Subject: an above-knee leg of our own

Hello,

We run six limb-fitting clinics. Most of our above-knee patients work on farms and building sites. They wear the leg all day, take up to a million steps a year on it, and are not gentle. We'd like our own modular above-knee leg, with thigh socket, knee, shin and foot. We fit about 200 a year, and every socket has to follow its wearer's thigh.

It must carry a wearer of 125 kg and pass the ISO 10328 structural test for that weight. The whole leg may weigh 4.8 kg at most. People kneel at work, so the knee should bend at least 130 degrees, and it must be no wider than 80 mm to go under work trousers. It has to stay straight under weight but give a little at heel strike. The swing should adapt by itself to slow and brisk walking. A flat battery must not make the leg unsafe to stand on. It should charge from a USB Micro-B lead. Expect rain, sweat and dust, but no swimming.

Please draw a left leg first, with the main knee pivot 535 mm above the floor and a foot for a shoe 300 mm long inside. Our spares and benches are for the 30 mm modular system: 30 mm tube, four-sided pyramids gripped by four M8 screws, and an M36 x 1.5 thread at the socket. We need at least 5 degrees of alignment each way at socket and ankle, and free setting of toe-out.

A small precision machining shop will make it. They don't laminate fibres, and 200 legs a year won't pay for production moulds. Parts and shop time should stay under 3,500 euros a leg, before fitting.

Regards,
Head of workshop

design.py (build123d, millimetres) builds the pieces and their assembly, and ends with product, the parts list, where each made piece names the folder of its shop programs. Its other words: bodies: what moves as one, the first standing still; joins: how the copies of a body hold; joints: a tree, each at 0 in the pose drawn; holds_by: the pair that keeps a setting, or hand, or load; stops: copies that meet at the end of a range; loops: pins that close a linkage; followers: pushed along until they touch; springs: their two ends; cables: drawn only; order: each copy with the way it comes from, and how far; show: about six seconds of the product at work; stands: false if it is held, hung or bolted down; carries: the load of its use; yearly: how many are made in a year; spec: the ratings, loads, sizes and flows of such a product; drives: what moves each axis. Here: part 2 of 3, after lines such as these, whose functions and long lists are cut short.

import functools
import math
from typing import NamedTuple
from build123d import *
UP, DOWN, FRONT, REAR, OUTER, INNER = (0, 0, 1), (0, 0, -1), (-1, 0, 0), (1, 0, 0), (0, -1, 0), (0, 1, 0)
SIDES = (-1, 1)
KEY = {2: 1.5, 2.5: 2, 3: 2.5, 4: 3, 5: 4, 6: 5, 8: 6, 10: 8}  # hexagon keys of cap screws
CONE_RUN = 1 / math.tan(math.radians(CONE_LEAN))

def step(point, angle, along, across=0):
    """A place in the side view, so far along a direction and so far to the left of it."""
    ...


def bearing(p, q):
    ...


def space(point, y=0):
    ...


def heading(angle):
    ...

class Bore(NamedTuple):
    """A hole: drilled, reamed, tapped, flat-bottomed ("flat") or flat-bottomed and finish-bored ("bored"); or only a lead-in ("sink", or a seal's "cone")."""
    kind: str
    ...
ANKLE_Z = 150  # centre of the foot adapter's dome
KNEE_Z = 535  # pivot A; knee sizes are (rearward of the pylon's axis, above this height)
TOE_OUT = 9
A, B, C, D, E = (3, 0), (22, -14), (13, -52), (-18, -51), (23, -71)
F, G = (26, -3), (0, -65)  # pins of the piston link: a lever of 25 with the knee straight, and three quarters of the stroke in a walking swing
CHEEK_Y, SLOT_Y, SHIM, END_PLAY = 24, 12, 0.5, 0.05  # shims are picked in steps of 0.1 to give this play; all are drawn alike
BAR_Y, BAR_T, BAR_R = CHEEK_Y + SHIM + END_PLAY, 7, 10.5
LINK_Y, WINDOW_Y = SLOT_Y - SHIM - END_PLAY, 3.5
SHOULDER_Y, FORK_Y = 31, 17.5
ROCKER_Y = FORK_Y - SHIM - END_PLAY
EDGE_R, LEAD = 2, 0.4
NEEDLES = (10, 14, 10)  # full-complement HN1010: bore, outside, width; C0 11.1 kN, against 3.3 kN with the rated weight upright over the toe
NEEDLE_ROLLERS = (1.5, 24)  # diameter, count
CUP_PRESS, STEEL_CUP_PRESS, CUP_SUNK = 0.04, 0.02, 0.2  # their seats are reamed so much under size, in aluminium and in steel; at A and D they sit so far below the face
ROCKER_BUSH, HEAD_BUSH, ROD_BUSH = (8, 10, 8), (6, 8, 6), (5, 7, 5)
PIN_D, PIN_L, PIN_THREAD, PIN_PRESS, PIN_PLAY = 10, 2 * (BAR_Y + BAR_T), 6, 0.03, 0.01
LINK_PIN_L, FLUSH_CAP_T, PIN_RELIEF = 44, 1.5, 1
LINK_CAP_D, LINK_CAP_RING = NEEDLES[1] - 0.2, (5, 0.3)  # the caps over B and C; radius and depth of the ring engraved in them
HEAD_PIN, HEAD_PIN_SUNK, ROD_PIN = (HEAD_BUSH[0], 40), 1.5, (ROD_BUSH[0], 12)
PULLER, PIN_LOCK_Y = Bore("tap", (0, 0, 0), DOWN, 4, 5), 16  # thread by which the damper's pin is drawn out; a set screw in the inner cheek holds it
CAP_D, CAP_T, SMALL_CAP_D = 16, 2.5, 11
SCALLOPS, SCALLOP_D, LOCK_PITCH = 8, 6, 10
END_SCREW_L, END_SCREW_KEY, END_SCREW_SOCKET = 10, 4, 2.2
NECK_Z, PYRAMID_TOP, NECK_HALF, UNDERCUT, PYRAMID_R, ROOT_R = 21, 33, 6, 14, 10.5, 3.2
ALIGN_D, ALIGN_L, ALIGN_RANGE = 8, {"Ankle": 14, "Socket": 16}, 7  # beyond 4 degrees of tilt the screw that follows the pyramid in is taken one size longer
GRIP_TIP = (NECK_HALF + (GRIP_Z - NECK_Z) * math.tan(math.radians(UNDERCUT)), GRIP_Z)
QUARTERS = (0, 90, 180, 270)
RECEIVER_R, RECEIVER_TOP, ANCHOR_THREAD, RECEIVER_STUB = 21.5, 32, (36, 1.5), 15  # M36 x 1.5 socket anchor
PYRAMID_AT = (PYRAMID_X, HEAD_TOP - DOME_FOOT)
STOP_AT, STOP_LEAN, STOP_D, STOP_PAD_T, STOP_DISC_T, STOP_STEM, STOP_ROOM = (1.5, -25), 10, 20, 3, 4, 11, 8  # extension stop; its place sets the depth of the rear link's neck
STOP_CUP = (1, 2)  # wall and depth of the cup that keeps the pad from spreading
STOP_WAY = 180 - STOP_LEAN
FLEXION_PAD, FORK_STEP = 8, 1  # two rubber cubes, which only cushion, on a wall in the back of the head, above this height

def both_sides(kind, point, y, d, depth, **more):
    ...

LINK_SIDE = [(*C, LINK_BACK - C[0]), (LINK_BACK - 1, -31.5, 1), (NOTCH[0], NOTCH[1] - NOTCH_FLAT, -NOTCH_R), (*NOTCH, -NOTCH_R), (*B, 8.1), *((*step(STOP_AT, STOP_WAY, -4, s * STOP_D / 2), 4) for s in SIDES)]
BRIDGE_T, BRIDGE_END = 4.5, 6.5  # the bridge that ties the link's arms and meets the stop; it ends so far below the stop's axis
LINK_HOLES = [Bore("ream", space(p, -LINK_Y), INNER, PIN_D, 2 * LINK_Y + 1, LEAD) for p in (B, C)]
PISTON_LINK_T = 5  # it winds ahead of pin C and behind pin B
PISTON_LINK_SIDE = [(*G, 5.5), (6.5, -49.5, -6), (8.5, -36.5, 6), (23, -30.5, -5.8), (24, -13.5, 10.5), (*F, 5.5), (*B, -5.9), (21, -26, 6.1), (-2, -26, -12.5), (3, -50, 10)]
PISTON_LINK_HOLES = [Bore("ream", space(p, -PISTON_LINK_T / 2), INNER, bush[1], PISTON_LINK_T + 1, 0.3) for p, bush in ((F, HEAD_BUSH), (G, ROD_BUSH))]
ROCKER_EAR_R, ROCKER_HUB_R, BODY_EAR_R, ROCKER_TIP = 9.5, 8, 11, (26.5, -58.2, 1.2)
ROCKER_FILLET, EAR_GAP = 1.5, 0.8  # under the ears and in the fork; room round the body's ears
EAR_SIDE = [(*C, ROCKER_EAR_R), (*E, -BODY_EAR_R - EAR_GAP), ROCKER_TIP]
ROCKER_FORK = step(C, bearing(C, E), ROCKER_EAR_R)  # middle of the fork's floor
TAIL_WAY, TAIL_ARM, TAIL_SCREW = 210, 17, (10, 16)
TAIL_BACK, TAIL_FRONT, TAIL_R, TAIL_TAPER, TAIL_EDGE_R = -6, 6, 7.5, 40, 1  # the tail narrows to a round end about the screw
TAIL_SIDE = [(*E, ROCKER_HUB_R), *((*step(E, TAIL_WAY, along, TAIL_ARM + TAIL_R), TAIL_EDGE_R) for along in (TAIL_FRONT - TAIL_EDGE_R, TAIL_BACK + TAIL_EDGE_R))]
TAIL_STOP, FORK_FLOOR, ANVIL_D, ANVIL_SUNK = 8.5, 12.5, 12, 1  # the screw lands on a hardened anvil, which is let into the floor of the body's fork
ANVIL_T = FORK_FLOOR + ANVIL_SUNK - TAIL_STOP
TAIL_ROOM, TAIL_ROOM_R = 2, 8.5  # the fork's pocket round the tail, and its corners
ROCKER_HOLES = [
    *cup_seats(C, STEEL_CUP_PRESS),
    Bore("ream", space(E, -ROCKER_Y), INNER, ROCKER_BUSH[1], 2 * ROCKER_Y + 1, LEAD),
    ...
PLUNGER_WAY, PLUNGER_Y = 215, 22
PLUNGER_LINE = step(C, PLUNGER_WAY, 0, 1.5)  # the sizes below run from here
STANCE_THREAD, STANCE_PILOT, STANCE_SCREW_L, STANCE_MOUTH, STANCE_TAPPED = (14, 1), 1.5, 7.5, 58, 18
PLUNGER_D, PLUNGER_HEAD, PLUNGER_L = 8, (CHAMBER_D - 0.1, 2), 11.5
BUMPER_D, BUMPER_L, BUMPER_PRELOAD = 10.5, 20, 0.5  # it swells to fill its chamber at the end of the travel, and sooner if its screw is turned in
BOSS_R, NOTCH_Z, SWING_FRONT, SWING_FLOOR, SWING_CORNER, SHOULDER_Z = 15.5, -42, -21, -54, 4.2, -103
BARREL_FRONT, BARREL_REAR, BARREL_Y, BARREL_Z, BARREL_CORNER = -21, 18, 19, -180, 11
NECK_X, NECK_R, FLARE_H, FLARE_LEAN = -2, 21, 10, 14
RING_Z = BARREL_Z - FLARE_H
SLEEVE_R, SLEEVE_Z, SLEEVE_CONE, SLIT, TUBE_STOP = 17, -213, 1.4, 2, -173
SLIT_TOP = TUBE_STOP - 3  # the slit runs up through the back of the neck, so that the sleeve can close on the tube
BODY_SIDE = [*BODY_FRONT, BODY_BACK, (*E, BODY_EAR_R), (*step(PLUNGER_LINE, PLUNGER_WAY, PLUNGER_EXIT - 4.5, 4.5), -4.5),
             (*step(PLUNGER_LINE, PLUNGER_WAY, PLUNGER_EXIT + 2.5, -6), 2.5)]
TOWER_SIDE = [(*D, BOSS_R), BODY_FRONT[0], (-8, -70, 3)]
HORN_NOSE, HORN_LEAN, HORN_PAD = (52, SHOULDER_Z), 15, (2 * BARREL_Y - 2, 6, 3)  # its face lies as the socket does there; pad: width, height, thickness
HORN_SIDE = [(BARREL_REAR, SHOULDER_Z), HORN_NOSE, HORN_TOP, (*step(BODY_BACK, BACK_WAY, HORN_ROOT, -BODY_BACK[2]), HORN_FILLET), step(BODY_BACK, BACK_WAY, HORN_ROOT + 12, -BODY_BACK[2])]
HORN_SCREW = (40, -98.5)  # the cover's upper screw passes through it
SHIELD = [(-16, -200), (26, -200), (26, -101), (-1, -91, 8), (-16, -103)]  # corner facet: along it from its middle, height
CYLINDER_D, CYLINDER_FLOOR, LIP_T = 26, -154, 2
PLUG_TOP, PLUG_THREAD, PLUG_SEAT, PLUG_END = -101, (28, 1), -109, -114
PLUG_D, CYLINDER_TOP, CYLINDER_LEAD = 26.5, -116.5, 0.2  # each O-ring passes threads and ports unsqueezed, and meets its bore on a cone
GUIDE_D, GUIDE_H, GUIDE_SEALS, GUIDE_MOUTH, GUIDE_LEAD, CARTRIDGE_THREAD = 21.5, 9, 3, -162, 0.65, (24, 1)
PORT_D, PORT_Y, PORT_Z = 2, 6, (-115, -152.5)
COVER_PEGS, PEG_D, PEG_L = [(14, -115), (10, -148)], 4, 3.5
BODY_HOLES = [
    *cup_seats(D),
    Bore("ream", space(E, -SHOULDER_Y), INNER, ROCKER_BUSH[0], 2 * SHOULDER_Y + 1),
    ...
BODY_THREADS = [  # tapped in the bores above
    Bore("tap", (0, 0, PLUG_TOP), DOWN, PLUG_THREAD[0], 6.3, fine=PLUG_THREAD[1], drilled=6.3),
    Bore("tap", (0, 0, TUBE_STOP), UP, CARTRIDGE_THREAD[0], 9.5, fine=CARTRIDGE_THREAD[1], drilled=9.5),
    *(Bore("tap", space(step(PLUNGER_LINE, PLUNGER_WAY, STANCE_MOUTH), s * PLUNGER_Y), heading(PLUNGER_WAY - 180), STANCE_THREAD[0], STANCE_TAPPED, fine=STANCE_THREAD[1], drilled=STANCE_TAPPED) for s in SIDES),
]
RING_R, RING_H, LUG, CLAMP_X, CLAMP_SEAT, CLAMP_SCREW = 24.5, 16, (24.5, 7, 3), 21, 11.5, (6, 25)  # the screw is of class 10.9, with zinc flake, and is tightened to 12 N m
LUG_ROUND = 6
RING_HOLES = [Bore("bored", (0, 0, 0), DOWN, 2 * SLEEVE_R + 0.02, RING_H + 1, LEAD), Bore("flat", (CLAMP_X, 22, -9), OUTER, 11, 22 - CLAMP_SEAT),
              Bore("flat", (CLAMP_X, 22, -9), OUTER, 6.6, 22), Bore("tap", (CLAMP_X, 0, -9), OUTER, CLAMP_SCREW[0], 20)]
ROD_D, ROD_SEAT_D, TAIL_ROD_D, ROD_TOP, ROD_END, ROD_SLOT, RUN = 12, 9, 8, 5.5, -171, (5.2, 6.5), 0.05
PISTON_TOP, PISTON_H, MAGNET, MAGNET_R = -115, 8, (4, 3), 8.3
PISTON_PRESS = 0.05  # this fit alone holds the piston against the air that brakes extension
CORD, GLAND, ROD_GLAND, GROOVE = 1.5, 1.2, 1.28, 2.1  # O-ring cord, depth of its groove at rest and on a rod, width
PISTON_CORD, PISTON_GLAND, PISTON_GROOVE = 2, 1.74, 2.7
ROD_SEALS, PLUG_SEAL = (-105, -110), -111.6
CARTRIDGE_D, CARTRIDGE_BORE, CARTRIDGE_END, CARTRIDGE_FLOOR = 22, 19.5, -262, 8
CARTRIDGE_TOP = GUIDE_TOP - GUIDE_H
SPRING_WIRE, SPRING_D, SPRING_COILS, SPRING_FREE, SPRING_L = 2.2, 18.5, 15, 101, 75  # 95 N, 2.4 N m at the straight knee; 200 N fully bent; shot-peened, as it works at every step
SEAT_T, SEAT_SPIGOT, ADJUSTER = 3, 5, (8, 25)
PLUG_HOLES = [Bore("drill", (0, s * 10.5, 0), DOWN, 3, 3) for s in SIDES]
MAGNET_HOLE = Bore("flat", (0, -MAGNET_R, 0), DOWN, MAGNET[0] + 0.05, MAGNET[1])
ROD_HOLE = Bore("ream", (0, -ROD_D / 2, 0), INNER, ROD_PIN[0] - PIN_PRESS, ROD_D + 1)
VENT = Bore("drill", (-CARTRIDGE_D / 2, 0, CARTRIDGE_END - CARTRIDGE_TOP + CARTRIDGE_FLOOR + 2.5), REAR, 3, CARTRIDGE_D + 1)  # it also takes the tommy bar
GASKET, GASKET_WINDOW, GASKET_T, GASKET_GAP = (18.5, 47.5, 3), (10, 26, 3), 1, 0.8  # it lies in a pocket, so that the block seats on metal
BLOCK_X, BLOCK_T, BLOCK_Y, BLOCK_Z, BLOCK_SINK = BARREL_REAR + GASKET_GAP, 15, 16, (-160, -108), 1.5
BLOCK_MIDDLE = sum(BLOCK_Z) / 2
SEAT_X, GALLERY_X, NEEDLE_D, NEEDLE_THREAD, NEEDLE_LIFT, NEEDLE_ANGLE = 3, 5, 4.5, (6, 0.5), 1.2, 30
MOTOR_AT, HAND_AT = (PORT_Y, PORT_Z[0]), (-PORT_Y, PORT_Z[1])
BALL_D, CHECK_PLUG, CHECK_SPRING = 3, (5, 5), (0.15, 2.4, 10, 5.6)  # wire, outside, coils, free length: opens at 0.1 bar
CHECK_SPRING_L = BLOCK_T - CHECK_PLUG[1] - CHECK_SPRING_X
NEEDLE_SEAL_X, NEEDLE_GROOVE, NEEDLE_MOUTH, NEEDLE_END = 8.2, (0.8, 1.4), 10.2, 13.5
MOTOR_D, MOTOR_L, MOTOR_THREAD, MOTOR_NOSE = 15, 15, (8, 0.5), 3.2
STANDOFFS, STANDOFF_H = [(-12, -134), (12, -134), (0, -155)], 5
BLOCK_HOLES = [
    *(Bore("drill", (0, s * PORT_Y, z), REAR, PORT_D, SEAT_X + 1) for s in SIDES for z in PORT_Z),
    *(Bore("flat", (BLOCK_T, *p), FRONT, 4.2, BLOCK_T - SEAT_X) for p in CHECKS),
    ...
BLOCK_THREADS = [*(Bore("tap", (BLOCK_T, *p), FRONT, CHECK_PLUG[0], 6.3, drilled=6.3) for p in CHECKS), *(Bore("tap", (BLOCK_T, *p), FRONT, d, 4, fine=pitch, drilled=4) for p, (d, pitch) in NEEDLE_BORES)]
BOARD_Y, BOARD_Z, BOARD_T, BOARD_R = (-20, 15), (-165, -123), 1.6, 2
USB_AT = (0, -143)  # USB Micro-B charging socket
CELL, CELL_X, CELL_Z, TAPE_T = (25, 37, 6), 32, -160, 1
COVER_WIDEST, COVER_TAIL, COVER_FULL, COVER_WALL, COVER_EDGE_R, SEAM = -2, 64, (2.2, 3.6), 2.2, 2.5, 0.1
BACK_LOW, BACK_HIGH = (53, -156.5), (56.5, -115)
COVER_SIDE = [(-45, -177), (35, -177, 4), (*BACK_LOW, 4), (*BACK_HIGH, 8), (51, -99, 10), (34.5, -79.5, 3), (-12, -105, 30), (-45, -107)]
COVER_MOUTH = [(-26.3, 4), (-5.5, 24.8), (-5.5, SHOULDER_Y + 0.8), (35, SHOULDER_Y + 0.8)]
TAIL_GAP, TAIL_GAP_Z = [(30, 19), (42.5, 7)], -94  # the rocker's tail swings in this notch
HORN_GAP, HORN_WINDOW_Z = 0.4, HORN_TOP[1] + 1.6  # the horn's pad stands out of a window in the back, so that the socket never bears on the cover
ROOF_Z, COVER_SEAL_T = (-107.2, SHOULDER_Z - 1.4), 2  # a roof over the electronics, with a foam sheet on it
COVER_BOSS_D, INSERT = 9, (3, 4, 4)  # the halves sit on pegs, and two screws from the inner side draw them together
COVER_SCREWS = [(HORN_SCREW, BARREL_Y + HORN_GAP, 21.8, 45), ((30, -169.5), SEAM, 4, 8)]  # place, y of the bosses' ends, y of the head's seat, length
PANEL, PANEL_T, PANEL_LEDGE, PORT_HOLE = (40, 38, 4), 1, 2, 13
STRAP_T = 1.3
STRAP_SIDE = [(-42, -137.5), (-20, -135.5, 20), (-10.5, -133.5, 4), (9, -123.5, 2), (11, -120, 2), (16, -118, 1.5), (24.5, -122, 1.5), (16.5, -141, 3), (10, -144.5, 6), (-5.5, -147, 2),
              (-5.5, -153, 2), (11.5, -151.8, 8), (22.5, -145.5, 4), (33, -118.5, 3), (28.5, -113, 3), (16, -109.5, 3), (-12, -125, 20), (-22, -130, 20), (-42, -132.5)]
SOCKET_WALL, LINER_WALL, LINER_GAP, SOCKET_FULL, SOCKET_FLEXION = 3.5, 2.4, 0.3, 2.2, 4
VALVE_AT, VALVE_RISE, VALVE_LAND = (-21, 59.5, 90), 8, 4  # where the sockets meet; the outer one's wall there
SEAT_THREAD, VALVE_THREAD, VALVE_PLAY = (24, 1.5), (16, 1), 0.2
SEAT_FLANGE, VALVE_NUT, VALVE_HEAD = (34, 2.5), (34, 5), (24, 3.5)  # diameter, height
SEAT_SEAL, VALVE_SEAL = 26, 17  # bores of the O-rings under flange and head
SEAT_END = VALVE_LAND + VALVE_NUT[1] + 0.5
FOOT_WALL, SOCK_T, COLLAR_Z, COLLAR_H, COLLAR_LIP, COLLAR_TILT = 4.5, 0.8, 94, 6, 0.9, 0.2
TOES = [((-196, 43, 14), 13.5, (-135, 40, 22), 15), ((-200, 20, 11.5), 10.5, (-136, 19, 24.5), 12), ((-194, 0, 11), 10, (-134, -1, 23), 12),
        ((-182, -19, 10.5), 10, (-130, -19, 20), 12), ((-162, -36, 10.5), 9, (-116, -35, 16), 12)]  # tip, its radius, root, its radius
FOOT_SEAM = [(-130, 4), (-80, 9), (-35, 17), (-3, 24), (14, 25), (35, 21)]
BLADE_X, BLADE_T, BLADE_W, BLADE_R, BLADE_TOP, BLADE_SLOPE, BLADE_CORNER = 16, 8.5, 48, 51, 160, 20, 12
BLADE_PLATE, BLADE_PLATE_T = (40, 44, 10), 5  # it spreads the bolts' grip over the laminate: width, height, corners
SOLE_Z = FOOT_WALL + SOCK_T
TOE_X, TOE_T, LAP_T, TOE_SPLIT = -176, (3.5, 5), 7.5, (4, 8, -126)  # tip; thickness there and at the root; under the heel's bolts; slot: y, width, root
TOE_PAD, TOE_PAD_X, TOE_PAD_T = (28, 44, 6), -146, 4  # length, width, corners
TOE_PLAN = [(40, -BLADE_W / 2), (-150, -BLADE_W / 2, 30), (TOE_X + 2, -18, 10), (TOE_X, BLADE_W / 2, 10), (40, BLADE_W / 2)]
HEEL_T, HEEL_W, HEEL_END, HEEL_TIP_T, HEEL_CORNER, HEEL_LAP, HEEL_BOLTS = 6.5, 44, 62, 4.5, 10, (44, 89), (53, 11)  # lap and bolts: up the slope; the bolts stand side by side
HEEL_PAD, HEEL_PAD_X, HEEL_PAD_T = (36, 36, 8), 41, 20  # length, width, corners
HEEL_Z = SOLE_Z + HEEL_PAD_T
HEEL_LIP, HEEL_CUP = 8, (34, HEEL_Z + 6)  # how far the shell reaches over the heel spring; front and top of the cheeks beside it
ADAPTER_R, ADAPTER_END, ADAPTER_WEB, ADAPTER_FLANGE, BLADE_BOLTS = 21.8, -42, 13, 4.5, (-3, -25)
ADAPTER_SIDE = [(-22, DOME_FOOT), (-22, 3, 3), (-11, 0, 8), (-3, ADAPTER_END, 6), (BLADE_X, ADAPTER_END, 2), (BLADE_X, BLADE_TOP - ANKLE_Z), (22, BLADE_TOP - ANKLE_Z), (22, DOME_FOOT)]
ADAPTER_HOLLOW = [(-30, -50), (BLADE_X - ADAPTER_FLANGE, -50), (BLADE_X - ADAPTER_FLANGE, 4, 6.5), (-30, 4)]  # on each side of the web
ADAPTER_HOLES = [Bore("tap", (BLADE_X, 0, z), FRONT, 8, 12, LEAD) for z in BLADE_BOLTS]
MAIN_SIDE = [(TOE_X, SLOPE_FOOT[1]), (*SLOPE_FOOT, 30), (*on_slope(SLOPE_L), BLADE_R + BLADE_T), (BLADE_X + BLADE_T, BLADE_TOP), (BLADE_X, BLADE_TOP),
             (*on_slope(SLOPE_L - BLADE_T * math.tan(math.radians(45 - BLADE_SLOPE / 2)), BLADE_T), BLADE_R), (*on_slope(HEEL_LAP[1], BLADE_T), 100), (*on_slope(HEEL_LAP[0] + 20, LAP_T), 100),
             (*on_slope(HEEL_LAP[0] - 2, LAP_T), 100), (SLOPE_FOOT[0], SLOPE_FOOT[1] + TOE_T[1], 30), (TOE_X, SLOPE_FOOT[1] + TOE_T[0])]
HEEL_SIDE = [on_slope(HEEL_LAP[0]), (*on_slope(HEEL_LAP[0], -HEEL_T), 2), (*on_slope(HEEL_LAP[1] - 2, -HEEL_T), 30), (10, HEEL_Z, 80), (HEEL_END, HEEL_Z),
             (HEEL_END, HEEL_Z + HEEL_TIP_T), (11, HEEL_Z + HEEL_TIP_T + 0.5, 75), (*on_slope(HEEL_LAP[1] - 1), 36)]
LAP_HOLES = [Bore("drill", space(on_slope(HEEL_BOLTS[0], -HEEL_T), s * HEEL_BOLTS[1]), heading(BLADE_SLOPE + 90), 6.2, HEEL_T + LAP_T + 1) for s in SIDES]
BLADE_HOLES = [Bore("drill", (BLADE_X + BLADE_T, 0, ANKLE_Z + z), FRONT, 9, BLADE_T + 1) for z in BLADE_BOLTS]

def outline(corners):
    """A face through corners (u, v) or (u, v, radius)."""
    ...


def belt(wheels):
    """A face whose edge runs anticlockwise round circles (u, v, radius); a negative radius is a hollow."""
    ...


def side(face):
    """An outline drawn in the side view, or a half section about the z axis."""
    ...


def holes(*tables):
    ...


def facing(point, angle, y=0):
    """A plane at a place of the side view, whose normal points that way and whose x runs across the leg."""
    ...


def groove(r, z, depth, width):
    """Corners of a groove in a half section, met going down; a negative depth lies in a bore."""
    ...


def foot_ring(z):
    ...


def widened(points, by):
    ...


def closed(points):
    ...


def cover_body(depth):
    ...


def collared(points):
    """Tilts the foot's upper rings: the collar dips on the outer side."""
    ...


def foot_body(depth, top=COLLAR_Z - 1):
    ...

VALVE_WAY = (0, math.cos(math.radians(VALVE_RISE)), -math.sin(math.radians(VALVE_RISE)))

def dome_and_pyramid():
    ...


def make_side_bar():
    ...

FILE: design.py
def make_rear_link():
    # Quenched and tempered to a yield of 1,000 MPa, for the sake of its neck
    with BuildPart() as link:
        extrude(side(belt(LINK_SIDE)), amount=LINK_Y, both=True)
        fillet(link.faces().filter_by(Axis.Y).edges(), 1)
        window = [(BRIDGE_T, 40), (BRIDGE_T, -BRIDGE_END), (-5, -BRIDGE_END), (-5, -50), (40, -50), (40, 40)]
        extrude(side(outline([step(STOP_AT, STOP_WAY - 180, *p) for p in window])), amount=WINDOW_Y, both=True, mode=Mode.SUBTRACT)
        add(holes(LINK_HOLES), mode=Mode.SUBTRACT)
    return link.part


def make_piston_link():
    with BuildPart() as link:
        extrude(side(belt(PISTON_LINK_SIDE)), amount=PISTON_LINK_T / 2, both=True)
        add(holes(PISTON_LINK_HOLES), mode=Mode.SUBTRACT)
    return link.part


def tail_outline(half_width, room=0, corner=0):
    """The tail as its screw sees it: across the leg, and toward pivot E."""
    taper = math.radians(TAIL_TAPER)
    point = TAIL_ARM + (TAIL_R + room) / math.sin(taper)
    flank = half_width / math.tan(taper) - point
    return outline([(half_width, 50), (-half_width, 50), (-half_width, flank, corner), (0, -point, TAIL_R + room), (half_width, flank, corner)])


def on_tail(along):
    return facing(step(E, TAIL_WAY, along), TAIL_WAY - 180)


def make_rocker():
    # Quenched and tempered steel; its inside corners are rounded, since each toe-off pulls 2.8 kN on the ears
    with BuildPart() as stepped:
        extrude(side(Pos(E) * outline([(-40, -40), (40, -40), (40, 40), (-40, 40)])), amount=ROCKER_Y, both=True)
        extrude(side(belt(EAR_SIDE)), amount=CHEEK_Y, both=True)
        fillet([edge for face in stepped.faces().filter_by(Axis.Y) for wire in face.inner_wires() for edge in wire.edges()], ROCKER_FILLET)
    with BuildPart() as rocker:
        extrude(side(belt([(*C, ROCKER_EAR_R), (*E, ROCKER_HUB_R), ROCKER_TIP])), amount=CHEEK_Y, both=True)
        extrude(side(belt(TAIL_SIDE)), amount=CHEEK_Y, both=True)
        add(stepped.part, mode=Mode.INTERSECT)
        extrude(on_tail(0) * tail_outline(CHEEK_Y + 1), amount=30, both=True, mode=Mode.INTERSECT)
        with BuildSketch(Plane(space(ROCKER_FORK), x_dir=INNER, z_dir=heading(bearing(E, C) - 90))):
            RectangleRounded(2 * SLOT_Y, 30, ROCKER_FILLET, align=(Align.CENTER, Align.MIN))
        extrude(amount=30, both=True, mode=Mode.SUBTRACT)
        add(holes(ROCKER_HOLES), mode=Mode.SUBTRACT)
    return rocker.part


def make_anvil():
    with BuildPart() as anvil:
        Cylinder(ANVIL_D / 2, ANVIL_T, align=(Align.CENTER, Align.CENTER, Align.MIN))
        chamfer(anvil.edges().filter_by(GeomType.CIRCLE), 0.3)
    return anvil.part


def shield_plane(s):
    """A facet on a front corner of the body; x runs along it to the rear, y up on the outer side."""
    return Plane((BARREL_FRONT + BARREL_CORNER / 2, s * (BARREL_Y - BARREL_CORNER / 2), 0), x_dir=(1, s, 0), z_dir=(-1, s, 0))


def make_body():
    flare_r = NECK_R + FLARE_H * math.tan(math.radians(FLARE_LEAN))
    cone_h = SLEEVE_CONE / math.tan(math.radians(30))
    with BuildPart() as tower:
        extrude(side(belt(TOWER_SIDE)), amount=CHEEK_Y, both=True)
    with BuildPart() as body:
        extrude(side(belt(BODY_SIDE)), amount=SHOULDER_Y, both=True)
        fillet(body.faces().filter_by(Axis.Y).edges(), EDGE_R)
        add(tower.part)
        extrude(side(outline(HORN_SIDE)), amount=BARREL_Y, both=True)
        extrude(side(outline([(BARREL_FRONT, BARREL_Z), (BARREL_REAR, BARREL_Z), (BARREL_REAR, -95), (BARREL_FRONT, -95)])), amount=BARREL_Y, both=True)
        for s in SIDES:
            extrude(shield_plane(s) * outline([(u, -s * z, *r) for u, z, *r in SHIELD]), amount=30, mode=Mode.SUBTRACT)
        with Locations((NECK_X, 0, RING_Z)):
            Cone(flare_r, NECK_R, FLARE_H, align=(Align.CENTER, Align.CENTER, Align.MIN))
        revolve(side(outline([(0, RING_Z), (0, SLEEVE_Z), (SLEEVE_R - SLEEVE_CONE, SLEEVE_Z), (SLEEVE_R, SLEEVE_Z + cone_h), (SLEEVE_R, RING_Z)])))
        with BuildSketch(Plane.XY.offset(NOTCH_Z)):  # way for the links
            Rectangle(100, 2 * SLOT_Y)
        extrude(amount=20, mode=Mode.SUBTRACT)
        with BuildSketch(Plane.XY.offset(SWING_FLOOR)):  # room for the rear link's front as it swings
            with Locations((SWING_FRONT, 0)):
                RectangleRounded(SWING_CORNER - SWING_FRONT, 2 * SLOT_Y, SWING_CORNER, align=(Align.MIN, Align.CENTER))
        extrude(amount=20, mode=Mode.SUBTRACT)
        extrude(on_tail(FORK_FLOOR) * tail_outline(FORK_Y, TAIL_ROOM, TAIL_ROOM_R), amount=40, dir=heading(TAIL_WAY - 180), mode=Mode.SUBTRACT)  # fork for the rocker
        with BuildSketch(Plane.YZ):  # slit of the tube clamp
            with Locations((0, SLEEVE_Z)):
                SlotOverall(2 * (SLIT_TOP - SLEEVE_Z), SLIT, rotation=90)
        extrude(amount=30, mode=Mode.SUBTRACT)
        add(holes(BODY_HOLES), mode=Mode.SUBTRACT)
        add(holes(BODY_THREADS), mode=Mode.SUBTRACT)
    return body.part


def make_clamp_ring():
    x, y, r = LUG
    with BuildPart() as ring:
        extrude(belt([(NECK_X, 0, RING_R), (x, -y, r), (x, y, r)]), amount=-RING_H)
        fillet(ring.faces().filter_by(Axis.Z).edges(), 1)
        extrude(side(outline([(-40, 0), (-40, -RING_H), (x + r, -RING_H, LUG_ROUND), (x + r, 0, LUG_ROUND)])), amount=40, both=True, mode=Mode.INTERSECT)
        add(holes(RING_HOLES), mode=Mode.SUBTRACT)
        with Locations((CLAMP_X, 0, 0)):
            Box(20, SLIT, 3 * RING_H, mode=Mode.SUBTRACT)
    return ring.part


def cap_profile(d):
    """Half section of a pivot's head, which bears on z = 0."""
    return [(0, CAP_T), (d / 2 - 1.2, CAP_T), (d / 2, CAP_T - 1.2), (d / 2, 0)]


PIN_HOLES = [Bore("tap", (0, 0, -PIN_L), UP, PIN_THREAD, END_SCREW_L + 1.5), Bore("flat", (0, 0, -PIN_L), UP, PIN_THREAD + 0.5, 2.5), Bore("drill", (0, 0, CAP_T), DOWN, 2.5, 1)]


def make_pivot_pin():
    r, seat = (PIN_D - PIN_PLAY) / 2, (PIN_D + PIN_PRESS) / 2
    with BuildPart() as pin:
        revolve(side(outline([*cap_profile(CAP_D), (r - 0.3, 0), (r - 0.3, -1.5), (seat, -1.5), (seat, 0.5 - BAR_T), (r, -BAR_T), (r, 0.5 - PIN_L), (r - 0.5, -PIN_L), (0, -PIN_L)])))
        add(holes(PIN_HOLES), mode=Mode.SUBTRACT)
    return pin.part


def make_link_pin():
    # Pressed through both arms of the rear link; its ends run in needle bearings, under the caps
    r, seat, end = (PIN_D - PIN_PLAY / 2) / 2, (PIN_D + PIN_PRESS) / 2, LINK_PIN_L / 2
    half = [(seat, LINK_Y - 0.5), (r, LINK_Y), (r, end - 0.5), (r - 0.5, end), (0, end)]
    with BuildPart() as pin:
        revolve(side(outline([*half, *((x, -z) for x, z in half[::-1])])))
    return pin.part


ROCKER_PIN = (ROCKER_BUSH[0], SHOULDER_Y - FORK_Y, 2 * SHOULDER_Y - FLUSH_CAP_T)  # diameter, length of the pressed seat, and in all


def make_rocker_pin():
    d, seat_l, length = ROCKER_PIN
    r, seat, cap, relief = (d - PIN_PLAY / 2) / 2, (d + PIN_PRESS) / 2, SMALL_CAP_D / 2, -FLUSH_CAP_T - PIN_RELIEF
    with BuildPart() as pin:
        revolve(side(outline([(0, 0), (cap - 0.4, 0), (cap, -0.4), (cap, -FLUSH_CAP_T), (r - 0.3, -FLUSH_CAP_T), (r - 0.3, relief), (seat, relief), (seat, 0.3 - seat_l), (r, -seat_l),
                              (r, 0.5 - length), (r - 0.5, -length), (0, -length)])))
    return pin.part


def make_pin_cap():
    return washer(0, SMALL_CAP_D, FLUSH_CAP_T)


def make_link_cap():
    r, (ring, depth) = LINK_CAP_D / 2, LINK_CAP_RING
    with BuildPart() as cap:
        revolve(side(outline([(0, 0), (r, 0), (r, FLUSH_CAP_T), (ring + depth / 2, FLUSH_CAP_T), (ring, FLUSH_CAP_T - depth), (ring - depth / 2, FLUSH_CAP_T), (0, FLUSH_CAP_T)])))
    return cap.part


def hexagon(flats, z, depth):
    """A key's socket that opens at z; a negative depth opens downward."""
    return Solid.extrude(Face(Wire.make_polygon([(*step((0, 0), 60 * k, flats / math.sqrt(3)), z) for k in range(6)])), (0, 0, -depth))


END_SCREW_PILOT = Bore("drill", (0, 0, CAP_T), DOWN, END_SCREW_KEY, CAP_T)


def make_end_screw():
    r = PIN_THREAD / 2
    with BuildPart() as screw:
        revolve(side(outline([*cap_profile(CAP_D), (r, 0), (r, 0.7 - END_SCREW_L), (r - 0.7, -END_SCREW_L), (0, -END_SCREW_L)])))
        add([END_SCREW_PILOT.solid(), hexagon(END_SCREW_KEY, CAP_T, END_SCREW_SOCKET)], mode=Mode.SUBTRACT)
        with PolarLocations(LOCK_PITCH, SCALLOPS):
            Cylinder(SCALLOP_D / 2, 3 * CAP_T, mode=Mode.SUBTRACT)
    return screw.part


STOP_PILOT = Bore("drill", (0, 0, -STOP_DISC_T - STOP_STEM), UP, 5, 6)


def make_stop_screw():
    (wall, depth), r, end = STOP_CUP, STOP_D / 2, -STOP_DISC_T - STOP_STEM
    with BuildPart() as screw:
        revolve(side(outline([(0, 0), (r, 0), (r, depth), (r + wall, depth), (r + wall, -STOP_DISC_T), (3.9, -STOP_DISC_T), (3.9, -STOP_DISC_T - 3), (5, -STOP_DISC_T - 3), (5, end + 1), (4, end), (0, end)])))
        add([STOP_PILOT.solid(), hexagon(5, end, -5)], mode=Mode.SUBTRACT)
    return screw.part


def washer(bore, outside, thickness):
    with BuildPart() as ring:
        with BuildSketch():
            Circle(outside / 2)
            if bore:
                Circle(bore / 2, mode=Mode.SUBTRACT)
        extrude(amount=thickness)
    return ring.part


def make_stop_pad():
    return washer(0, STOP_D, STOP_PAD_T)


def make_flexion_pad():
    with BuildPart() as pad:
        Box(FLEXION_PAD, FLEXION_PAD, FLEXION_PAD, align=(Align.CENTER, Align.CENTER, Align.MIN))
    return pad.part


def make_horn_pad():
    width, height, thickness = HORN_PAD
    with BuildPart() as pad:
        Box(thickness, height, width, align=(Align.CENTER, Align.CENTER, Align.MIN))
    return pad.part


def make_bumper():
    return washer(0, BUMPER_D, BUMPER_L)


def make_plunger():
    r, (head_d, head_l) = (PLUNGER_D - RUN) / 2, PLUNGER_HEAD
    with BuildPart() as plunger:
        revolve(side(outline([(0, 0), (r - 0.4, 0), (r, 0.4), (r, PLUNGER_L - head_l), (head_d / 2, PLUNGER_L - head_l), (head_d / 2, PLUNGER_L), (0, PLUNGER_L)])))
    return plunger.part


STANCE_SLOT = (2, 2)


def make_stance_screw():
    # Its plain end keeps the bumper out of the thread
    r, pilot = STANCE_THREAD[0] / 2, PLUNGER_HEAD[0] / 2 - 0.1
    with BuildPart() as screw:
        revolve(side(outline([(0, 0), (pilot, 0), (pilot, STANCE_PILOT - 0.6), (r, STANCE_PILOT), (r, STANCE_SCREW_L - 0.7), (r - 0.7, STANCE_SCREW_L), (0, STANCE_SCREW_L)])))
        with Locations((0, 0, STANCE_SCREW_L)):
            Box(STANCE_SLOT[0], 3 * r, 2 * STANCE_SLOT[1], mode=Mode.SUBTRACT)
    return screw.part


# ================================================================ air damper and extension assist
def make_piston_rod():
    # The plug and its seals go on from the tail, over a cone, before the piston is pressed on
    r, seat, tail = (ROD_D - RUN) / 2, (ROD_SEAT_D + PISTON_PRESS) / 2, (TAIL_ROD_D - RUN) / 2
    shoulder, end = PISTON_TOP - G[1], ROD_END - G[1]
    with BuildPart() as rod:
        revolve(side(outline([(0, ROD_TOP), (r - 2, ROD_TOP), (r, ROD_TOP - 2), (r, shoulder + 1.3), (r - 0.45, shoulder), (seat, shoulder), (seat, shoulder - PISTON_H + 0.5), (tail, shoulder - PISTON_H),
                              (tail, end + 0.8), (tail - 0.5, end), (0, end)])))
        Box(2 * ROD_D, ROD_SLOT[0], 2 * ROD_SLOT[1], mode=Mode.SUBTRACT)
        add(ROD_HOLE.solid(), mode=Mode.SUBTRACT)
    return rod.part


def make_piston():
    r, bore = CYLINDER_D / 2 - 0.06, ROD_SEAT_D / 2
    with BuildPart() as piston:
        revolve(side(outline([(bore, -0.3), (bore + 0.3, 0), (r - 1.5, 0), (r, -1.5), *groove(r, -PISTON_H / 2, PISTON_GLAND - 0.06, PISTON_GROOVE), (r, 1.5 - PISTON_H), (r - 1.5, -PISTON_H), (bore, -PISTON_H)])))
        add(MAGNET_HOLE.solid(), mode=Mode.SUBTRACT)
    return piston.part

def make_cylinder_plug():
    r, thread, seat, end = PLUG_D / 2 - 0.05, PLUG_THREAD[0] / 2, PLUG_SEAT - PLUG_TOP, PLUG_END - PLUG_TOP
    neck, mouth = thread - 0.6, PLUG_D / 2 + CYLINDER_LEAD  # it seats in the bore's cone
    seals = [p for z in ROD_SEALS for p in groove(ROD_D / 2, z - PLUG_TOP, -ROD_GLAND, GROOVE)]
    with BuildPart() as plug:
        revolve(side(outline([(ROD_D / 2, 0), (thread - 0.7, 0), (thread, -0.7), (thread, seat + 2.5), (neck, seat + 1.85), *((x, seat - (mouth - x) * CONE_RUN) for x in (neck, r)),
                              *groove(r, PLUG_SEAL - PLUG_TOP, GLAND - 0.05, GROOVE), (r, end + 0.5), (r - 0.3, end), (ROD_D / 2 + LEAD, end), (ROD_D / 2, end + LEAD), *seals[::-1]])))
        add(holes(PLUG_HOLES), mode=Mode.SUBTRACT)
    return plug.part


def make_rod_guide():
    r, bore = GUIDE_D / 2 - 0.04, TAIL_ROD_D / 2
    with BuildPart() as guide:
        revolve(side(outline([(bore, -LEAD), (bore + LEAD, 0), (r - 0.4, 0), (r, -0.7), *groove(r, -GUIDE_SEALS, GLAND - 0.04, GROOVE), (r, -GUIDE_H), (bore, -GUIDE_H), *groove(bore, -GUIDE_SEALS, -ROD_GLAND, GROOVE)[::-1]])))
    return guide.part


def make_cartridge():
    r, thread, end, neck = CARTRIDGE_D / 2, CARTRIDGE_THREAD[0] / 2, CARTRIDGE_END - CARTRIDGE_TOP, TUBE_STOP - CARTRIDGE_TOP
    with BuildPart() as cartridge:
        revolve(side(outline([(CARTRIDGE_BORE / 2, 0), (thread - 0.7, 0), (thread, -0.7), (thread, neck + 1), (r, neck), (r, end + 1.5), (r - 1.5, end), (ADJUSTER[0] / 2, end),
                              (ADJUSTER[0] / 2, end + CARTRIDGE_FLOOR), (CARTRIDGE_BORE / 2, end + CARTRIDGE_FLOOR)])))
        add(VENT.solid(), mode=Mode.SUBTRACT)
    return cartridge.part


def make_spring_seat():
    r, spigot, pocket = CARTRIDGE_BORE / 2 - 0.25, SPRING_D / 2 - SPRING_WIRE - 0.25, TAIL_ROD_D / 2 + 0.05
    with BuildPart() as seat:
        revolve(side(outline([(0, 0), (pocket, 0), (pocket, SEAT_T), (r, SEAT_T), (r, 0), (spigot, 0), (spigot, 0.8 - SEAT_SPIGOT), (spigot - 0.8, -SEAT_SPIGOT), (0, -SEAT_SPIGOT)])))
    return seat.part


def make_assist_spring():
    return washer(SPRING_D - 2 * SPRING_WIRE, SPRING_D, SPRING_L)


def make_check_spring():
    return washer(CHECK_SPRING[1] - 2 * CHECK_SPRING[0], CHECK_SPRING[1], CHECK_SPRING_L)


def make_valve_block():
    with BuildPart() as block:
        with BuildSketch(Plane.YZ.offset(-GASKET_GAP)):
            with Locations((0, BLOCK_MIDDLE)):
                RectangleRounded(2 * BLOCK_Y, BLOCK_Z[1] - BLOCK_Z[0], 2)
        extrude(amount=GASKET_GAP + BLOCK_T)
        with BuildSketch(Plane.YZ):
            with Locations((0, BLOCK_MIDDLE)):
                RectangleRounded(GASKET[0] + 0.5, GASKET[1] + 0.5, GASKET[2] + 0.25)
        extrude(amount=-GASKET_GAP, mode=Mode.SUBTRACT)
        add(holes(BLOCK_HOLES), mode=Mode.SUBTRACT)
        add(holes(BLOCK_THREADS), mode=Mode.SUBTRACT)
    return block.part


def make_gasket():
    with BuildPart() as gasket:
        with BuildSketch():
            with Locations((0, BLOCK_MIDDLE)):
                RectangleRounded(*GASKET)
                RectangleRounded(*GASKET_WINDOW, mode=Mode.SUBTRACT)
            with Locations(*((s * PORT_Y, z) for s in SIDES for z in PORT_Z)):
                Circle(PORT_D / 2 + 0.4, mode=Mode.SUBTRACT)
        extrude(amount=GASKET_T)
    return gasket.part


def needle_point():
    """Half section of a needle from its tip to its seal; z runs from the gasket, the valve open."""
    slope, r, shut = math.tan(math.radians(NEEDLE_ANGLE / 2)), NEEDLE_D / 2 - 0.04, SEAT_X + NEEDLE_LIFT
    tip = shut - 0.6 / slope
    return [(0, tip), (PORT_D / 2 - 0.6, tip), (PORT_D / 2 + 0.3, shut + 0.3 / slope), (PORT_D / 2 + 0.3, NEEDLE_SEAL_X - 1.6), (r, NEEDLE_SEAL_X - 1.6), *groove(r, NEEDLE_SEAL_X, *NEEDLE_GROOVE)[::-1]]


NEEDLE_TAP = Bore("tap", (0, 0, NEEDLE_END + 1), DOWN, 2, 3)
NEEDLE_SLOT = (1, 1.2)


def make_flexion_needle():
    r = NEEDLE_D / 2 - 0.04
    with BuildPart() as needle:
        revolve(side(outline([*needle_point(), (r, NEEDLE_END + 1), (0, NEEDLE_END + 1)])))
        add(NEEDLE_TAP.solid(), mode=Mode.SUBTRACT)
    return needle.part


def make_extension_needle():
    r, thread, end = NEEDLE_D / 2 - 0.04, NEEDLE_THREAD[0] / 2, BLOCK_T + 2
    with BuildPart() as needle:
        revolve(side(outline([*needle_point(), (r, NEEDLE_END - 1.8), (thread, NEEDLE_END - 1), (thread, end), (0, end)])))
        with Locations((0, 0, end)):
            Box(NEEDLE_SLOT[0], 3 * r, 2 * NEEDLE_SLOT[1], mode=Mode.SUBTRACT)
    return needle.part


def make_board():
    with BuildPart() as board:
        with BuildSketch():
            add(outline([(y, z, BOARD_R) for y, z in ((BOARD_Y[0], BOARD_Z[0]), (BOARD_Y[1], BOARD_Z[0]), (BOARD_Y[1], BOARD_Z[1]), (BOARD_Y[0], BOARD_Z[1]))]))
            with Locations(*STANDOFFS):
                Circle(1.35, mode=Mode.SUBTRACT)
            with Locations(HAND_AT):  # a screwdriver's way to the extension needle
                Circle(1.6, mode=Mode.SUBTRACT)
        extrude(amount=BOARD_T)
    return board.part


# ================================================================ cover
PANEL_PLANE = facing([(p + q) / 2 for p, q in zip(BACK_LOW, BACK_HIGH)], bearing(BACK_LOW, BACK_HIGH) - 90)
PANEL_MIDDLE = (BACK_LOW[1] + BACK_HIGH[1]) / 2


def mirrored(half):
    return outline([*half, *((x, -y) for x, y in half[::-1])])


@functools.cache
def cover_room():
    with BuildPart() as room:
        add(cover_body(COVER_WALL))
        extrude(side(Face(outline(COVER_SIDE).outer_wire().offset_2d(-COVER_WALL))), amount=40, both=True, mode=Mode.INTERSECT)
    return room.part


@functools.cache
def whole_cover():
    under, over = ROOF_Z
    with BuildPart() as room:
        add(cover_room())
        extrude(side(outline([(-50, over), (-50, under), (70, under), (70, over)])), amount=40, both=True, mode=Mode.SUBTRACT)
        with BuildSketch(Plane.XZ):  # bosses for the screws and the pegs
            with Locations(*(p for p, *_ in COVER_SCREWS)):
                Circle(COVER_BOSS_D / 2)
            with Locations(*COVER_PEGS):
                Circle(PEG_D - 0.5)
        extrude(amount=40, both=True, mode=Mode.SUBTRACT)
    with BuildPart() as cover:
        add(cover_body(0))
        extrude(side(outline(COVER_SIDE)), amount=40, both=True, mode=Mode.INTERSECT)
        fillet(cover.faces().filter_by(GeomType.BSPLINE, reverse=True).edges().filter_by(GeomType.LINE, reverse=True), COVER_EDGE_R)
        add(room.part, mode=Mode.SUBTRACT)
        extrude(Plane.XY.offset(over) * mirrored(COVER_MOUTH), amount=50, mode=Mode.SUBTRACT)
        extrude(Plane.XY.offset(TAIL_GAP_Z) * mirrored(TAIL_GAP), amount=30, mode=Mode.SUBTRACT)
        window = [(BARREL_REAR, SHOULDER_Z - HORN_GAP), (70, SHOULDER_Z - HORN_GAP), (70, HORN_WINDOW_Z), (HORN_SCREW[0] + COVER_BOSS_D / 2, HORN_WINDOW_Z), (BARREL_REAR, -75)]
        extrude(side(outline(window)), amount=BARREL_Y + HORN_GAP, both=True, mode=Mode.SUBTRACT)
        corner = BARREL_CORNER - 0.2
        barrel = [(BARREL_FRONT - 0.4, BARREL_Y + 0.4 - corner), (BARREL_FRONT - 0.4 + corner, BARREL_Y + 0.4), (BARREL_REAR + 0.2, BARREL_Y + 0.4)]
        for z in (BARREL_Z - 5, under - 5):
            extrude(Plane.XY.offset(z) * mirrored(barrel), amount=15, mode=Mode.SUBTRACT)
        with Locations((10, 0, under - 1)):
            Box(30, 2 * BARREL_Y, 52, align=(Align.CENTER, Align.CENTER, Align.MAX), mode=Mode.SUBTRACT)
        with BuildSketch(PANEL_PLANE.offset(1)):
            RectangleRounded(PANEL[0] + 0.5, PANEL[1] + 0.5, PANEL[2] + 0.25)
        extrude(amount=-1 - PANEL_T, mode=Mode.SUBTRACT)
        with BuildSketch(PANEL_PLANE):
            RectangleRounded(PANEL[0] - 2 * PANEL_LEDGE, PANEL[1] - 2 * PANEL_LEDGE + 2, PANEL[2] - PANEL_LEDGE)
        extrude(amount=-4, mode=Mode.SUBTRACT)
        add(holes(*(both_sides("flat", p, BARREL_Y + 1, PEG_D - 0.3, PEG_L + 1) for p in COVER_PEGS)))
        add([Bore("flat", space(p, 40), OUTER, d, 40 - y).solid() for p, _, seat, _ in COVER_SCREWS for d, y in ((3.5, 0), (6.2, seat))], mode=Mode.SUBTRACT)
        add([Bore("flat", space(p), OUTER, INSERT[1], end + INSERT[2] + 2).solid() for p, end, *_ in COVER_SCREWS], mode=Mode.SUBTRACT)
    return cover.part


def cover_half(s):
    with BuildPart() as half:
        add(whole_cover())
        split(bisect_by=Plane((0, s * SEAM, 0), z_dir=(0, s, 0)))
    return half.part


def make_outer_cover():
    return cover_half(-1)


def make_inner_cover():
    return cover_half(1)


def make_cover_seal():
    # Closed-cell foam, stuck under the body's shoulder and squeezed by the roof; it also covers the roof's seam
    with BuildPart() as seal:
        with BuildSketch():
            add(Pos(0, 0, -SHOULDER_Z) * cover_room().intersect(Plane.XY.offset(SHOULDER_Z)).face())
            Rectangle(60, 80, align=(Align.MIN, Align.CENTER), mode=Mode.INTERSECT)
            Rectangle(2 * BARREL_REAR, 2 * BARREL_Y, mode=Mode.SUBTRACT)
        extrude(amount=COVER_SEAL_T, dir=UP)
    return seal.part


def strap_half(s):
    """A raised band on each half of the cover; the two meet at its seam."""
    with BuildPart() as strap:
        add(cover_body(-STRAP_T))
        extrude(side(outline(STRAP_SIDE)), amount=40, both=True, mode=Mode.INTERSECT)
        add(cover_body(-0.05), mode=Mode.SUBTRACT)
        split(bisect_by=Plane((0, s * SEAM, 0), z_dir=(0, s, 0)))
    return strap.part


def make_strap():
    return strap_half(-1)


def make_inner_strap():
    return strap_half(1)


def make_rear_panel():
    with BuildPart() as panel:
        with BuildSketch():
            RectangleRounded(*PANEL)
            with Locations((USB_AT[0], USB_AT[1] - PANEL_MIDDLE)):  # charging plug
                Circle(PORT_HOLE / 2, mode=Mode.SUBTRACT)
        extrude(amount=PANEL_T)
    return panel.part


# ================================================================ foot
def make_foot_adapter():
    with BuildPart() as adapter:
        extrude(side(outline(ADAPTER_SIDE)), amount=ADAPTER_R + 1, both=True)
        Cylinder(ADAPTER_R, 120, mode=Mode.INTERSECT)
        for s in SIDES:
            extrude(Pos(0, s * ADAPTER_WEB / 2) * side(outline(ADAPTER_HOLLOW)), amount=ADAPTER_R, dir=(0, s, 0), mode=Mode.SUBTRACT)
        add(dome_and_pyramid())
        add(holes(ADAPTER_HOLES), mode=Mode.SUBTRACT)
    return adapter.part


def make_main_spring():
    # Carbon-epoxy, bought as a set with the heel spring: the rated weight on the toe bends it 23 mm and stores 14 J, at 400 MPa
    y, width, root = TOE_SPLIT
    with BuildPart() as spring:
        extrude(side(outline(MAIN_SIDE)), amount=BLADE_W / 2, both=True)
        fillet(spring.edges().filter_by(Axis.X).group_by(Axis.Z)[-1], BLADE_CORNER)
        with BuildSketch():
            add(outline(TOE_PLAN))
            with Locations((root - 50, y)):
                SlotOverall(100, width, mode=Mode.SUBTRACT)
        extrude(amount=200, mode=Mode.INTERSECT)
        add(holes(LAP_HOLES, BLADE_HOLES), mode=Mode.SUBTRACT)
    return spring.part


def make_heel_spring():
    # Carbon-epoxy: the rated weight on the heel bends it 10 mm
    with BuildPart() as spring:
        extrude(side(outline(HEEL_SIDE)), amount=HEEL_W / 2, both=True)
        fillet(spring.edges().filter_by(Axis.Z).group_by(Axis.X)[-1], HEEL_CORNER)
        add(holes(LAP_HOLES), mode=Mode.SUBTRACT)
    return spring.part


def make_blade_plate():
    with BuildPart() as plate:
        with BuildSketch():
            RectangleRounded(*BLADE_PLATE)
            with GridLocations(0, BLADE_BOLTS[0] - BLADE_BOLTS[1], 1, 2):
                Circle(BLADE_HOLES[0].d / 2, mode=Mode.SUBTRACT)
        extrude(amount=BLADE_PLATE_T)
    return plate.part


def make_toe_pad():
    with BuildPart() as pad:
        with BuildSketch():
            RectangleRounded(*TOE_PAD)
        extrude(amount=TOE_PAD_T)
    return pad.part


def make_heel_pad():
    # Solid natural rubber of 40 Shore A: it gives 6 mm under the rated weight
    with BuildPart() as pad:
        with BuildSketch():
            RectangleRounded(*HEEL_PAD)
        extrude(amount=HEEL_PAD_T)
    return pad.part


def toe(tip, tip_r, root, root_r):
    """A toe with its nail."""
    length = math.dist(tip, root)
    lean = math.degrees(math.asin((root_r - tip_r) / length))
    p, q = step((0, 0), -lean, tip_r), step((0, length), -lean, root_r)
    section = Wire([Edge.make_three_point_arc((0, -tip_r), step((0, 0), -45, tip_r), p), Edge.make_line(p, q),
                    Edge.make_three_point_arc(q, step((0, length), 45, root_r), (0, length + root_r)), Edge.make_line((0, length + root_r), (0, -tip_r))])
    way = Vector(root) - Vector(tip)
    with BuildPart() as finger:
        add(Plane(tip, x_dir=way.cross(Vector(0, 1, 0)) * -1, z_dir=way) * Solid.revolve(side(Face(section)), 360, Axis.Z))
        with BuildSketch(Plane(Vector(tip) + Vector(heading(112)) * (0.84 * tip_r), z_dir=heading(112))):
            Circle(0.7 * tip_r)
        extrude(amount=5, mode=Mode.SUBTRACT)
    return finger.part


def foot_seam():
    """The ridge that the mould's joint leaves along the outer side."""
    points = []
    for x, z in FOOT_SEAM:
        ring = closed(foot_ring(z))
        points.append(min((ring @ (0.5 + k / 400) for k in range(200)), key=lambda p: abs(p.X - x)))
    path = Edge.make_spline(points)
    return Solid.sweep(Face(Wire.make_circle(0.7, Plane(path @ 0, z_dir=path % 0))), Wire([path]))


@functools.cache
def foot_form():
    """The foot's outside, solid."""
    lip = [(COLLAR_Z - COLLAR_H, -0.6), (COLLAR_Z - COLLAR_H + 1.5, COLLAR_LIP), (COLLAR_Z - 1.5, COLLAR_LIP), (COLLAR_Z, 0)]
    with BuildPart() as foot:
        add(foot_body(0))
        add(Solid.make_loft([Wire([closed(collared(widened(foot_ring(z), by)))]) for z, by in lip]))
        for sizes in TOES:
            add(toe(*sizes))
        add(foot_seam())
    return foot.part


def last(depth, top):
    """The hollow of the foot. Solid toes, a cheek beside them, and a lip and two cheeks in the heel keep the shell on the springs"""
    gap = SOLE_Z - depth + 0.05
    toe, heel, lip = TOE_X - gap, HEEL_END + gap, HEEL_Z + HEEL_TIP_T + 0.5 + gap
    with BuildPart() as hollow:
        add(foot_body(depth, top))
        extrude(side(outline([(toe, 0), (heel, 0), (heel, lip), (heel - HEEL_LIP, lip), (heel - HEEL_LIP, lip + 4), (heel + 30, 80), (heel + 30, 120), (toe, 120)])), amount=70, both=True, mode=Mode.INTERSECT)
        with Locations(*((HEEL_CUP[0] + gap + 30, s * (HEEL_W / 2 + gap + 20), 0) for s in SIDES)):
            Box(60, 40, 2 * (HEEL_CUP[1] - gap), mode=Mode.SUBTRACT)
        with Locations((TOE_PAD_X - gap, BLADE_W / 2 + gap, 0)):
            Box(60, 50, 120, align=(Align.MAX, Align.MIN, Align.CENTER), mode=Mode.SUBTRACT)
    return hollow.part


def make_foot_shell():
    with BuildPart() as shell:
        add(foot_form())
        add(last(FOOT_WALL, COLLAR_Z + 0.5), mode=Mode.SUBTRACT)
    return shell.part


# ================================================================ bought parts
def make_sock():
    (*outside, mouth), (*inside, opening) = (last(depth, COLLAR_Z - 1).faces().sort_by(Axis.Z) for depth in (FOOT_WALL + 0.05, SOLE_Z))
    with BuildPart() as sock:
        add(Solid(Shell([*outside, *inside, Face(mouth.outer_wire(), [opening.outer_wire()])])))
    return sock.part


def shank(d, length):
    c = min(0.12 * d, 0.6)
    return [(d / 2, 0), (d / 2, c - length), (d / 2 - c, -length), (0, -length)]


def cap_screw(d, length):
    r = {2.5: 2.25, 3: 2.75, 5: 4.25, 6: 5, 10: 8}[d]
    with BuildPart() as screw:
        revolve(side(outline([(0, d), (r - 0.1 * d, d), (r, 0.9 * d), (r, 0), *shank(d, length)])))
        add(hexagon(KEY[d], d, 0.55 * d), mode=Mode.SUBTRACT)
    return screw.part


def button_screw(d, length):
    r, h, key = {3: (2.85, 1.65, 2), 5: (4.75, 2.75, 3), 6: (5.25, 3.3, 4), 8: (7, 4.4, 5)}[d]
    with BuildPart() as screw:
        revolve(side(outline([(0, h), (0.62 * r, h, 0.5 * r), (r, 0.25 * h), (r, 0), *shank(d, length)])))
        add(hexagon(key, h, 0.6 * h), mode=Mode.SUBTRACT)
    return screw.part


def set_screw(d, length):
    with BuildPart() as screw:
        revolve(side(outline([(0, 0), *shank(d, length)])))
        add(hexagon(d / 2, 0, 0.39 * length), mode=Mode.SUBTRACT)
    return screw.part


def hex_head(flats, height):
    with BuildPart() as head:
        add(hexagon(flats, height, height))
        revolve(side(outline([(0, 0), (flats / 2, 0), (flats / 2 + 1.4, 1.1), (flats / 2 + 1.4, height - 1.1), (flats / 2, height), (0, height)])), mode=Mode.INTERSECT)
    return head.part


def make_blade_bolt():
    with BuildPart() as bolt:
        add(hex_head(13, 5.3))
        revolve(side(outline([(0, 0), *shank(8, 25)])))
    return bolt.part


def make_lock_nut():
    with BuildPart() as nut:
        add(hex_head(13, 4))
        Cylinder(ADJUSTER[0] / 2, 10, mode=Mode.SUBTRACT)
    return nut.part


def make_heel_nut():
    with BuildPart() as nut:
        add(hex_head(10, 5.2))
        revolve(side(outline([(0, 5.2), (4.7, 5.2), (4.7, 6.3), (4, 7), (0, 7)])))
        Cylinder(3, 20, mode=Mode.SUBTRACT)
    return nut.part


def make_standoff():
    with BuildPart() as standoff:
        add(hexagon(5, STANDOFF_H, STANDOFF_H))
        revolve(side(outline([(0, 0), *shank(2.5, 6)])))
        add(Bore("flat", (0, 0, STANDOFF_H), DOWN, 2.5, 4.2).solid(), mode=Mode.SUBTRACT)
    return standoff.part


def make_insert():
    bore, outside, length = INSERT
    with BuildPart() as insert:
        with Locations((0, 0, -length)):
            add(washer(bore, outside, length))
    return insert.part


def make_port_plug():
    r = PORT_HOLE / 2
    with BuildPart() as plug:
        revolve(side(outline([(0, 1), (r + 1.5, 1, 0.8), (r + 1.5, 0), (r + 0.1, 0), (r + 0.1, -PANEL_T), (r + 0.5, -PANEL_T), (r - 0.5, -3), (0, -3)])))
    return plug.part


def dowel(d, length):
    with BuildPart() as pin:
        Cylinder(d / 2, length, align=(Align.CENTER, Align.CENTER, Align.MIN))
        chamfer(pin.edges().filter_by(GeomType.CIRCLE), 0.1 * d)
    return pin.part


def make_damper_pin():
    with BuildPart() as pin:
        with Locations((0, 0, -HEAD_PIN[1])):
            add(dowel(*HEAD_PIN))
        add(PULLER.solid(), mode=Mode.SUBTRACT)
    return pin.part


def o_ring(bore, cord):
    with BuildPart() as ring:
        Torus((bore + cord) / 2, cord / 2)
    return ring.part


def make_ball():
    with BuildPart() as ball:
        Sphere(BALL_D / 2)
    return ball.part


def bearing_cup(bore, outside, width):
    r, lip = outside / 2, bore / 2 + 0.3
    with BuildPart() as cup:
        revolve(side(outline([(lip, 0), (r, 0, 0.4), (r, width, 0.4), (lip, width), (lip, width - 0.5), (r - 0.5, width - 0.5), (r - 0.5, 0.5), (lip, 0.5)])))
    return cup.part


def bearing_needles(bore, outside, width):
    d, count = NEEDLE_ROLLERS
    middle = (bore + d) / 2
    with BuildPart() as needles:
        revolve(side(outline([(middle - 0.3, 0.6), (middle + 0.3, 0.6), (middle + 0.3, width - 0.6), (middle - 0.3, width - 0.6)])))
        with Locations((0, 0, width / 2)), PolarLocations(middle, count):
            Cylinder(d / 2 - 0.01, width - 1.6)
    return needles.part


def make_stepper():
    with BuildPart() as motor:
        with Locations((0, 0, -MOTOR_NOSE)):
            add(washer(NEEDLE_D + 0.2, MOTOR_THREAD[0], MOTOR_NOSE))
        Cylinder(MOTOR_D / 2, MOTOR_L, align=(Align.CENTER, Align.CENTER, Align.MIN))
        Cylinder(1.03, 2 * (MOTOR_L - 2), mode=Mode.SUBTRACT)
    return motor.part


def make_stepper_shaft():
    return washer(0, 2, 12)


def make_cell():
    with BuildPart() as cell:
        Box(*CELL, align=(Align.CENTER, Align.MIN, Align.MIN))
        fillet(cell.edges().filter_by(Axis.Y), 1.8)
    return cell.part


def make_cell_tape():
    with BuildPart() as tape:
        Box(*CELL[:2], TAPE_T, align=(Align.CENTER, Align.MIN, Align.MIN))
    return tape.part


def face_groove(bore, z, way):
    """Corners of an O-ring's groove in a face at z, met going outward; it is sunk that way."""
    r = bore / 2
    return [(r, z), (r, z + way * GLAND), (r + GROOVE, z + way * GLAND), (r + GROOVE, z)]


def make_valve_seat():
    r, bore, (flange_d, flange_t) = SEAT_THREAD[0] / 2, VALVE_THREAD[0] / 2, SEAT_FLANGE
    back = -LINER_WALL - flange_t
    with BuildPart() as seat:
        revolve(side(outline([(bore, SEAT_END), (r - 0.5, SEAT_END), (r, SEAT_END - 0.5), (r, -LINER_WALL), *face_groove(SEAT_SEAL, -LINER_WALL, -1), (flange_d / 2, -LINER_WALL),
                              (flange_d / 2, back, 2), (bore, back)])))
    return seat.part


def make_valve_nut():
    d, height = VALVE_NUT
    with BuildPart() as nut:
        revolve(side(outline([(SEAT_THREAD[0] / 2, 0), (d / 2, 0), (d / 2, height, 1.5), (SEAT_THREAD[0] / 2, height)])))
        with PolarLocations(d / 2, 6):  # for the spanner
            Cylinder(1.5, 3 * height, mode=Mode.SUBTRACT)
    return nut.part


def make_valve():
    r, (head_d, head_t), end = VALVE_THREAD[0] / 2, VALVE_HEAD, -LINER_WALL - SEAT_FLANGE[1] - SEAT_END
    with BuildPart() as valve:
        revolve(side(outline([(1.5, end), (r, end), (r, 0), *face_groove(VALVE_SEAL, 0, 1), (head_d / 2, 0), (head_d / 2, head_t, 1.5), (4, head_t), (4, head_t + 1.5, 1), (1.5, head_t + 1.5)])))
    return valve.part


# ================================================================ assembly
KNEE = Pos(0, 0, KNEE_Z)
FOOT = Rot(0, 0, TOE_OUT)
ANKLE = FOOT * Pos(0, 0, ANKLE_Z)
DOME = KNEE * Pos(space(PYRAMID_AT))
SOCKET = DOME * Pos(0, 0, RECEIVER_TOP)
BLOCK = KNEE * Pos(BLOCK_X, 0, 0)


def aimed(at, way):
    return Plane(at, z_dir=way).location


def pivot(point, s, y):
    """On a knee axis, y from the middle on side s, with z outward and x to the rear."""
    return KNEE * Plane(space(point, s * y), x_dir=REAR, z_dir=(0, s, 0)).location


def bar_place(s):
    """The outer bar has its lock screw at D, the inner one at A."""
    start, end = (D, A) if s < 0 else (A, D)
    return KNEE * Plane(space(start, s * BAR_Y), x_dir=heading(bearing(start, end)), z_dir=(0, s, 0)).location


def behind(point, x):
    """On the valve block's axis at (y, z), x from the gasket, with z to the rear."""
    return BLOCK * Plane((x, *point), x_dir=INNER, z_dir=REAR).location


def on_plunger(s, along):
    return KNEE * facing(step(PLUNGER_LINE, PLUNGER_WAY, along), PLUNGER_WAY, s * PLUNGER_Y).location


def on_stop(along):
    return KNEE * facing(step(STOP_AT, STOP_WAY, along), STOP_WAY - 180).location


def on_axis(z):
    return KNEE * Pos(0, 0, z)


ALIGN_PLACES = {name: [base * Rot(0, 0, a) * facing(step(GRIP_TIP, -UNDERCUT, ALIGN_L[name]), -UNDERCUT).location for a in QUARTERS] for name, base in (("Ankle", ANKLE), ("Socket", DOME))}
CUP_Y, LINK_CUP_Y = (CHEEK_Y - NEEDLES[2] - sunk for sunk in (CUP_SUNK, FLUSH_CAP_T))
BUMPER_START = ROCKER_EAR_R + PLUNGER_L
STANCE_START = BUMPER_START + BUMPER_L - BUMPER_PRELOAD
SPRING_END = ROD_END - SPRING_L
VALVE_PLACE = SOCKET * aimed(VALVE_AT, VALVE_WAY)
HORN_PAD_PLACE = KNEE * Plane(space(step(HORN_NOSE, HORN_LEAN, HORN_PAD[2] / 2, HORN_PAD[1] / 2), -HORN_PAD[0] / 2), x_dir=heading(HORN_LEAN), z_dir=INNER).location
LAP_PLACES = [FOOT * aimed(h.at, h.way) for h in LAP_HOLES]
WASHER_T = 1.6

if __name__ == "__main__":
    side_bar, pivot_pin, end_screw, link_pin = make_side_bar(), make_pivot_pin(), make_end_screw(), make_link_pin()
